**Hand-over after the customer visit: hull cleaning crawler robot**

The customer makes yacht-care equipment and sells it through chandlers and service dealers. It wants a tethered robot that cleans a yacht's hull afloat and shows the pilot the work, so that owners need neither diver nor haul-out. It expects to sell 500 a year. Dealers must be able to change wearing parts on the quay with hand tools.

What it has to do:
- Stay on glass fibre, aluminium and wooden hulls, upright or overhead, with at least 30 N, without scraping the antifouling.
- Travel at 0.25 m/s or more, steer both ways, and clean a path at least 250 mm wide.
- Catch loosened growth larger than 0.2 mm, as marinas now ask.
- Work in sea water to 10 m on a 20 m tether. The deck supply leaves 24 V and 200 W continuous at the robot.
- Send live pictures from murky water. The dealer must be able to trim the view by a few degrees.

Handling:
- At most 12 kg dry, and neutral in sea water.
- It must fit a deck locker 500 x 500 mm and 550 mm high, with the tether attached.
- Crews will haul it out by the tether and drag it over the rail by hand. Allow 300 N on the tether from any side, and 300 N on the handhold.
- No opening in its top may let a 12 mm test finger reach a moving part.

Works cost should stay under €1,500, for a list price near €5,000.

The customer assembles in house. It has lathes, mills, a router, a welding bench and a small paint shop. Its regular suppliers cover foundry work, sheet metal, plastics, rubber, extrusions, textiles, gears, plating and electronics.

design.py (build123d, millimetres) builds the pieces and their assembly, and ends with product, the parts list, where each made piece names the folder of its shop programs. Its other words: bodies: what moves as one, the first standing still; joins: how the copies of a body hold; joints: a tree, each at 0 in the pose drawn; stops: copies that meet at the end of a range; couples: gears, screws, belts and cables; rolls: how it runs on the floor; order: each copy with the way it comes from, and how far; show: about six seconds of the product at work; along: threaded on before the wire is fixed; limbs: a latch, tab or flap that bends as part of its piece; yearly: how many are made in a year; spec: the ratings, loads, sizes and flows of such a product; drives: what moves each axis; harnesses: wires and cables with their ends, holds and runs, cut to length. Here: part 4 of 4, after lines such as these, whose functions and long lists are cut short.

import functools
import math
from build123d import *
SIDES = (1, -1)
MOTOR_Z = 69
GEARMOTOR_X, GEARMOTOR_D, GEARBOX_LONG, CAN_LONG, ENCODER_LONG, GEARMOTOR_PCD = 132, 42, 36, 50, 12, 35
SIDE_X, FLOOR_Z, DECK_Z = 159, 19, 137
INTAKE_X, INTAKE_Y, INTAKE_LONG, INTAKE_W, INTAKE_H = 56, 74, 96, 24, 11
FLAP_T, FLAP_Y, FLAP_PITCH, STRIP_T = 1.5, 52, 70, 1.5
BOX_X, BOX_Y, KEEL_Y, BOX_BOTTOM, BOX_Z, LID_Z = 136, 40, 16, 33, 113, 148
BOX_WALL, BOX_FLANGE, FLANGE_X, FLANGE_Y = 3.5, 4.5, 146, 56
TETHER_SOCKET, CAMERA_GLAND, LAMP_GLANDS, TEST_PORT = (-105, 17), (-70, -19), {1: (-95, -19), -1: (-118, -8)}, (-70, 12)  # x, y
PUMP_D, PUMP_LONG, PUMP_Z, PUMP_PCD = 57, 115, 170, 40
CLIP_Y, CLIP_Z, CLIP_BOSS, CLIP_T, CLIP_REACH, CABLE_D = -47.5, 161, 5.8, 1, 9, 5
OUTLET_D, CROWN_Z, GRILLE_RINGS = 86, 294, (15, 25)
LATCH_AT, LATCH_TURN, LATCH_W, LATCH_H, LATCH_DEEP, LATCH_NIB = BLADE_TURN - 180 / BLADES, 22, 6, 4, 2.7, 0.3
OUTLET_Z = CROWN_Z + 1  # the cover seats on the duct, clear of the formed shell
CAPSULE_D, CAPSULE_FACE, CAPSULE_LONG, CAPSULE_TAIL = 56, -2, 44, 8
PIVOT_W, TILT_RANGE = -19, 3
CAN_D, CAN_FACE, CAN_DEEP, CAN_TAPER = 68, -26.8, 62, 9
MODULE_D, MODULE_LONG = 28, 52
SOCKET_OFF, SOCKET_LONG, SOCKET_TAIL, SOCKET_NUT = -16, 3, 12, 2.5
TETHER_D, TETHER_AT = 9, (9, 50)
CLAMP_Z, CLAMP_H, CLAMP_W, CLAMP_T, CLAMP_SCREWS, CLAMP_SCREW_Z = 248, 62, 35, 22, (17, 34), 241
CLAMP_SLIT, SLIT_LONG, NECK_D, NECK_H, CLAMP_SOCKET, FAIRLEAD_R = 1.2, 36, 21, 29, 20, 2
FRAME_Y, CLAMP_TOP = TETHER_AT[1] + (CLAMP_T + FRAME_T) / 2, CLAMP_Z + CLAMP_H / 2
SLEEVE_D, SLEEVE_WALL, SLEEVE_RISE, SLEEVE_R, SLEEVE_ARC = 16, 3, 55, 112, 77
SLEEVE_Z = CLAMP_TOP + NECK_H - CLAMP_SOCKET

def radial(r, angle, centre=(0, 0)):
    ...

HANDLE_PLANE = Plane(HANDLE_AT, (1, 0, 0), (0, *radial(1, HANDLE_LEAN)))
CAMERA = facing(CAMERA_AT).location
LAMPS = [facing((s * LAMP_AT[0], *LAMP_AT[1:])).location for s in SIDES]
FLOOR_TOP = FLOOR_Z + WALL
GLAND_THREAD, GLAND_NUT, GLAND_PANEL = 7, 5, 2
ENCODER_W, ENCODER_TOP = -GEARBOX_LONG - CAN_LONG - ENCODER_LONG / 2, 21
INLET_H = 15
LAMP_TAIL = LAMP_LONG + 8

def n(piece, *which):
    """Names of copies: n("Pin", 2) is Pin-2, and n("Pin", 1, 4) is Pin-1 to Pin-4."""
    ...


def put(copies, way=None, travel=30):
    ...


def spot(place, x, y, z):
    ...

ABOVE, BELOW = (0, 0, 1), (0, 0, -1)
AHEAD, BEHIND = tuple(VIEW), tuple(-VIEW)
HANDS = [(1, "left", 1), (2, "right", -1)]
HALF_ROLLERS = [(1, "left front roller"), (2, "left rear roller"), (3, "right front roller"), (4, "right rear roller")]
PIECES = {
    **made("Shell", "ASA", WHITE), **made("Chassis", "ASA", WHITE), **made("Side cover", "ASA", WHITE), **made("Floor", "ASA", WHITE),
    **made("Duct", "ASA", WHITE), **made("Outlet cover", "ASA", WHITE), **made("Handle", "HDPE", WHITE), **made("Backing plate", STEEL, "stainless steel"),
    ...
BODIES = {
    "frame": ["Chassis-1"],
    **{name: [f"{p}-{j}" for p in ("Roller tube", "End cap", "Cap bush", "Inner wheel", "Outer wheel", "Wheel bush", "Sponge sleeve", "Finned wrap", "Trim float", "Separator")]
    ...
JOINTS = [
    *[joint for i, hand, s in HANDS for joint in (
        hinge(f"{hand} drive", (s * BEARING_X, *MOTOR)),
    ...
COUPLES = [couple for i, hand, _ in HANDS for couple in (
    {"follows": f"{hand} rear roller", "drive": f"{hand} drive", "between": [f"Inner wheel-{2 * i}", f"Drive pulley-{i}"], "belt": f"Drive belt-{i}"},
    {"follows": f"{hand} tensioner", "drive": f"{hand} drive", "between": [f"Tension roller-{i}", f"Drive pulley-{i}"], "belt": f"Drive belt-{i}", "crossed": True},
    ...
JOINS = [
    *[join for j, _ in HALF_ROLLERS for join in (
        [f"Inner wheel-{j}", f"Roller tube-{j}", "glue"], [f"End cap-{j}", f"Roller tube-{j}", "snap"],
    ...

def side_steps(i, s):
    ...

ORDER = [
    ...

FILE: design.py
    *[step for i, _, s in HANDS for step in side_steps(i, s)],
    put("@floor", BELOW, 100), *[put(n(piece, 1, 2), BELOW) for piece in ("Floor lock", "Lock friction ring", "Lock screw")],  # once both drive belts are set
    put("@tether clamp", ABOVE, 90), put(n("Clamp washer", 1, 4), (0, 1, 0)), put(n("Clamp screw", 1, 4), (0, 1, 0)),
    {"put": ["@shell"], "path": [[0, 0, 70], [45, 45, 60], [35, 0, 25], [0, 0, 60]]},  # it slides down the tether, whose plug has gone through the outlet's hole
    put(n("Shell screw", 1, 4), ABOVE),
    put("Propeller-1", ABOVE, 90), put("Propeller screw-1", ABOVE, 80), put("Outlet cover-1", ABOVE) | {"turn": {"at": [0, 0, OUTLET_Z], "axis": ABOVE, "angle": -LATCH_TURN}},
]

# Rails: 24 V nominal (28.5 V at the deck box, 24 V after 20 m of tether at 8.3 A, where the controller caps the draw by easing the tracks) through a 15 A plug, J1, and a 12 A fuse;
# 12 V, 0.1 A from a switching module for gate drivers and Hall sensors, and from it 3.3 V, 0.07 A; a second 12 V, 0.6 A from the converter, with a resetting fuse for each cable in the sea.
# Pump motor, 5 A: three-phase bridge, J6, lead "Pump phases"; its Hall sensors: J7, lead "Pump sensors".
# Track motors, 1.5 A and 2.9 A at the limit, with their encoders: one DRV8871 each, J8 and J9, leads "Left track" and "Right track".
# Camera, 12 V, 0.1 A: J3, cables "Camera" and "Camera pigtail"; its video goes through an isolating balun to J2 and up a twisted pair to a like balun on deck.
# Lamps, 12 V, 0.25 A each: one switch, J4 and J5.
# Leak probe in the box's keel: J10, lead "Leak probe"; water on it warns the pilot.
# Stop: the deck box's switch cuts the tether's supply, and the controller stops all bridges when the RS-485 link is lost. There are no brakes.
STRIP_Z = LID_Z - 15  # the jackets end under the glands, and the cores pass beside the pump motor
SLEEVE_BEND = (TETHER_AT[0] + SLEEVE_R, SLEEVE_Z + SLEEVE_RISE)
SLEEVE_WAY = [(x, TETHER_AT[1], z) for x, z in (radial(SLEEVE_R, 180 - (SLEEVE_ARC - 3) * k / 4, SLEEVE_BEND) for k in range(4, -1, -1))]
SLEEVE_AIM = radial(1, 93 - SLEEVE_ARC)
TETHER_WAY = [(335, 290, 35), (328, 190, 130), (300, 120, 242), (270, 95, 301), (235, 80, 356), (203, 68, 400), (172, 60, 433), (138, 53, 452)]
TETHER_CORES = [("VIN", "power.2", "1.3 mm2 red", 8.3), ("GND", "power.1", "1.3 mm2 black", 8.3), ("LINK_A", "link.1", "0.14 mm2 white", 0.05), ("LINK_B", "link.2", "0.14 mm2 blue", 0.05),
                ("VIDEO_A", "link.3", "0.14 mm2 yellow", 0.02), ("VIDEO_B", "link.4", "0.14 mm2 green", 0.02)]
CAMERA_CORES = [("CAMERA_12V", 1, 1, "brown", 0.1), ("VIDEO", 2, 2, "white", 0.02), ("GND", 3, 3, "blue", 0.1), ("VIDEO_RETURN", 4, 4, "black", 0.02)]  # net, M8 pin, board pin
LAMP_CORES = {hand: [(f"{hand.upper()}_12V", 1, 1, "brown", 0.25), ("LAMP", 3, 2, "blue", 0.25)] for _, hand, _ in HANDS}
SERVICE_LOOP = 400  # the shell lifts 280 clear, or lies on its back ahead of the robot, with its cables plugged


def socket(ref, **more):
    return {"board": "Board-1", "ref": ref, **more}


def gland_hold(copy, at):
    return {"by": copy, "at": (*at, LID_Z + 15), "along": BELOW}


def jacket_end(at):
    return {"by": "strip", "at": (*at, STRIP_Z), "along": BELOW}


def taped(copy, y, z):
    return {"by": "tape", "on": copy, "at": (0, y, z), "along": (1, 0, 0)}


def wet_cable(name, unit, mouth, plug, k, at, ref, cores, outside, inside, **holds):
    """A moulded M8 cable from a unit in the shell, through a gland, to the board."""
    keyed = "by pin count; the lamps share one switch, so either lamp plug fits"
    return {"name": name, "after": "Board screw-1",
            "ends": {"unit": {"on": unit, "by": plug, "at": mouth, "out": BEHIND, "keyed": keyed}, "jacket": jacket_end(at),
                     "board": socket(ref, fitted_in_place=True, keyed=keyed)},
            "holds": {"gland": gland_hold(f"Gland-{k}", at), **holds},
            "runs": [["unit", *outside, "gland", 30, "jacket"], {"via": ["jacket", *inside, "board"], "cover": "twisted"}],
            "cables": [{"kind": f"{len(cores)}x0.14 PUR cable", "d": CABLE_D, "from": "unit", "to": "jacket", "cores": [[net, str(a), str(b), colour, amps] for net, a, b, colour, amps in cores]}],
            "wires": [[net, f"jacket.{b}", f"board.{b}", f"AWG26 {colour}", amps] for net, _, b, colour, amps in cores]}


def pump_lead(name, angle, ref, size, cores, way):
    return {"name": name, "after": "Duct screw-1",
            "ends": {"motor": {"on": "Pump motor-1", "by": "lead", "at": (*radial(PUMP_D / 2, angle), PUMP_Z - PUMP_LONG + 14), "out": (*radial(1, angle / 3), 0), "row": ABOVE}, "board": socket(ref)},
            "runs": [{"via": ["motor", *way, "board"], "cover": "twisted"}],
            "wires": [[net, f"motor.{k}", f"board.{k}", f"{size} {colour}", amps] for k, (net, colour, amps) in enumerate(cores, 1)]}


def track_lead(i, hand, s, way, **holds):
    h = hand[0].upper()
    cores = [(f"{h}_OUT2", "AWG22 black", 1.5), (f"{h}_OUT1", "AWG22 red", 1.5), ("GND", "AWG26 green", 0.02), ("+3V3", "AWG26 brown", 0.02),
             (f"{h}_ENC_A", "AWG26 blue", 0.01), (f"{h}_ENC_B", "AWG26 violet", 0.01)]
    return {"name": f"{hand.title()} track", "after": "Lid O-ring-1",
            "ends": {"motor": {"on": f"Track motor-{i}", "by": "JST XH 6", "at": (s * (GEARMOTOR_X + ENCODER_W), 0, MOTOR_Z + ENCODER_TOP), "out": ABOVE, "row": (0, 1, 0)},
                     "board": socket(f"J{7 + i}", keyed="a red housing on the left, a white one on the right")},
            "holds": holds, "runs": [{"via": ["motor", *way, "board"], "cover": "braid"}],
            "wires": [[net, f"motor.{k}", f"board.{k}", size, amps] for k, (net, size, amps) in enumerate(cores, 1)]}


HARNESSES = [
    {"name": "Tether", "after": "Clamp screw-1",  # its aramid core ends potted in the plug
     "ends": {"deck": {"by": "open", "at": (335, 420, TETHER_D / 2 + 1), "out": (0, -1, 0)},  # the first metre of twenty
              "plug": {"on": "Tether socket-1", "by": "M17 6", "at": (*TETHER_SOCKET, LID_Z + INLET_H), "out": ABOVE, "exit": (*radial(1, 35), 0)}},
     "holds": {"sleeve": {"by": "Tether sleeve-1", "at": SLEEVE_WAY[0], "along": (-SLEEVE_AIM[0], 0, -SLEEVE_AIM[1])},
               "anchor": {"by": "Tether clamp-1", "at": (*TETHER_AT, CLAMP_Z - 10), "along": BELOW}},
     "runs": [["deck", 740, *TETHER_WAY, "sleeve", 251, *SLEEVE_WAY[1:], "anchor", 162, (-5, 52, 188), (-35, 52, 183), "plug"]],
     "cables": [{"kind": "2x1.3+4x0.14 grey PUR cable, two twisted pairs, aramid strain member", "d": TETHER_D, "from": "deck", "to": "plug",
                 "cores": [[net, str(k), str(k), " ".join(size.rsplit(" ", 1)[::-1]), amps] for k, (net, _, size, amps) in enumerate(TETHER_CORES, 1)]}]},
    {"name": "Inlet", "after": "Board screw-1",
     "ends": {"socket": {"on": "Tether socket-1", "by": "lead", "at": (*TETHER_SOCKET, LID_Z - GLAND_THREAD - 1), "out": BELOW, "pitch": 2}, "power": socket("J1"), "link": socket("J2")},
     "holds": {"wall": taped("Lid-1", 33, 122)},
     "runs": [["socket", 130, (-85, 24, 112), "wall"], ["wall", 65, "power"], {"via": ["wall", 135, "link"], "cover": "twisted"}],
     "wires": [[net, f"socket.{k}", to, size, amps] for k, (net, to, size, amps) in enumerate(TETHER_CORES, 1)]},
    wet_cable("Camera", "Camera socket-1", spot(CAMERA, SOCKET_OFF, 0, CAN_FACE - CAN_DEEP - SOCKET_LONG), "M8 4", 1, CAMERA_GLAND, "J3", CAMERA_CORES,
              [SERVICE_LOOP, (-45, -52, 260), (-100, -40, 258), (-134, -10, 246), (-128, 36, 246), (-92, 46, 246), (-70, 18, 238), (-70, -14, 208)],
              [145, (-52, -27, 120), (-15, -32, 119), (15, -32, 119), (44, -30, 117)]),
    wet_cable("Left lamp", "Lamp-1", spot(LAMPS[0], 0, 0, -LAMP_TAIL), "M8 3", 2, LAMP_GLANDS[1], "J4", LAMP_CORES["left"],
              [SERVICE_LOOP, (142, -55, 220), (146, 15, 212), (118, 50, 202), (88, 20, 190), (72, -32, 178), (40, -53, 167), "clip", 138, (-45, -50, 180), (-82, -30, 198)],
              [115, "tape", 80], tape=taped("Lid-1", -34.9, 123),
              clip={"by": "Cable clip-1", "at": (0, CLIP_Y - CLIP_REACH, CLIP_Z + CLIP_T + CABLE_D / 2), "along": (1, 0, 0), "after": "Cable clip-1"}),
    wet_cable("Right lamp", "Lamp-2", spot(LAMPS[1], 0, 0, -LAMP_TAIL), "M8 3", 3, LAMP_GLANDS[-1], "J5", LAMP_CORES["right"],
              [SERVICE_LOOP, (-146, -65, 208), (-156, -5, 175), (-154, 50, 165), (-146, 78, 195), (-134, 50, 224), (-122, 8, 218), (-118, -8, 195)],
              [140, "tape", 90], tape=taped("Lid-1", -34.9, 127)),
    {"name": "Camera pigtail", "after": "Can O-ring-1",
     "ends": {"module": {"on": "Camera module-1", "by": "lead", "at": spot(CAMERA, 6, 0, CAPSULE_FACE - 1 - MODULE_LONG), "out": BEHIND},
              "socket": {"on": "Camera socket-1", "by": "solder", "at": spot(CAMERA, SOCKET_OFF, 0, CAN_FACE - CAN_DEEP + SOCKET_TAIL + 3), "out": AHEAD, "pitch": 1.5}},
     "runs": [["module", 80, spot(CAMERA, 14, 8, -68), spot(CAMERA, 4, 20, -66), spot(CAMERA, -12, 12, -61), "socket"]],
     "wires": [[net, f"module.{k}", f"socket.{k}", f"AWG28 {colour}", amps] for net, k, _, colour, amps in CAMERA_CORES]},
    pump_lead("Pump phases", 55, "J6", "AWG18 silicone", [("U", "yellow", 5), ("V", "green", 5), ("W", "blue", 5)], [105, (38, 28, 74), (62, 24, 94), (60, 8, 106)]),
    pump_lead("Pump sensors", -55, "J7", "AWG26", [("+12V", "red", 0.02), ("GND", "black", 0.02), ("HALL_U", "yellow", 0.01), ("HALL_V", "green", 0.01), ("HALL_W", "blue", 0.01)],
              [80, (34, -27, 76), (42, -20, 100)]),
    track_lead(*HANDS[0], [145, (56, -3, 113), (85, -6, 100), (100, 18, 100), (120, 14, 106)]),
    track_lead(*HANDS[1], [82, (-42, -14, 108), (-30, -30, 92), "wall", 170, (60, -30, 78), (112, -27, 88), (124, -14, 106)], wall=taped("Motor box-1", -33.9, 86)),
    {"name": "Leak probe", "after": "Motor box-1",  # two bared tips
     "ends": {"tips": {"by": "open", "at": (80, 0, BOX_BOTTOM + BOX_WALL + 1.5), "out": (1, 0, 0)}, "board": socket("J10")},
     "holds": {"keel": {"by": "tape", "on": "Motor box-1", "at": (95, 0, BOX_BOTTOM + BOX_WALL + 1.2), "along": (1, 0, 0)},
               "wall": {"by": "tape", "on": "Motor box-1", "at": (112, 34.8, 72), "along": ABOVE}},
     "runs": [["tips", 16, "keel", 64, (112, 16, 45), "wall", 125, (92, 30, 88), (80, 28, 104), (100, 24, 110), "board"]],
     "wires": [["LEAK_PROBE", "tips.1", "board.1", "AWG28 white", 0.001], ["GND", "tips.2", "board.2", "AWG28 black", 0.001]]},
]

product = {
    "name": "Tethered hull cleaning crawler",
    "yearly": 500,
    "pieces": PIECES,
    "bodies": BODIES,
    "joins": JOINS,
    "joints": JOINTS,
    "couples": COUPLES,
    "limbs": [{"name": f"{hand} flap", "of": f"Valve flap-{i}", "box": [[-INTAKE_LONG, 7, -1], [INTAKE_LONG, 50, FLAP_T + 1]],
               "at": [0, FLAP_Y + 7, FLOOR_Z + INTAKE_H + FLAP_T / 2], "axis": [1, 0, 0], "range": [0, 45]} for i, hand, _ in HANDS],
    "stops": [{"joint": "camera", "at": s * TILT_RANGE, "between": ["Camera can-1", "Camera mount-1"]} for s in SIDES]
    + [{"joint": f"{hand} lock", "at": at, "between": [f"Floor lock-{i}", "Chassis-1"]} for i, hand, _ in HANDS for at in (0, 90)],
    "drives": [*[{"joint": f"{hand} drive", "by": [f"Track gearbox-{i}", f"Gearmotor shaft-{i}"], "rated": 1.3, "peak": 2.5, "speed": 828} for i, hand, _ in HANDS],
               {"joint": "propeller", "by": ["Pump motor-1", "Pump shaft-1"], "rated": 0.32, "peak": 0.45, "speed": 16800}],
    "rolls": {"along": [0, -1, 0], "wheels": [[name, f"Sponge sleeve-{j}"] for j, name in HALF_ROLLERS], "driven_by": "left rear roller"},  # both sides drive, and steer by their difference
    "harnesses": HARNESSES,
    "order": ORDER,
    "show": [{"move": {"camera": TILT_RANGE, "propeller": 1080, "left flap": 40, "right flap": 40}, "seconds": 1}, {"light": True, "seconds": 0.5},
             {"move": {"left drive": 900, "right drive": 900, "propeller": 5400}, "seconds": 2.5, "steady": True},
             {"move": {"left drive": 0, "right drive": 0, "propeller": 9720, "camera": 0}, "seconds": 2.5, "steady": True}],
    "spec": {"grams": 9500, "size": [425, None, None], "volts": 24, "watts": 200, "loads": [{"joint": f"{hand} drive", "newton_metres": 2.5} for _, hand, _ in HANDS]
             + [{"on": copy, "newtons": 300, "way": way} for copy, way in (("Tether clamp-1", ABOVE), ("Handle-1", tuple(HANDLE_PLANE.z_dir)))]  # hauled out full of water, and over a rail
             + [{"on": "Tether clamp-1", "newtons": 300, "way": way, "at": (*TETHER_AT, CLAMP_TOP + NECK_H)} for way in ((1, 0, 0), (0, 1, 0), (0, -1, 0))],
             "flows": [{"of": "water", "bar": 0.08, "in": [INTAKE_X, INTAKE_Y, FLOOR_TOP], "out": [20, 0, CROWN_Z - 5], "open": {"left flap": 40, "right flap": 40}}]},
}
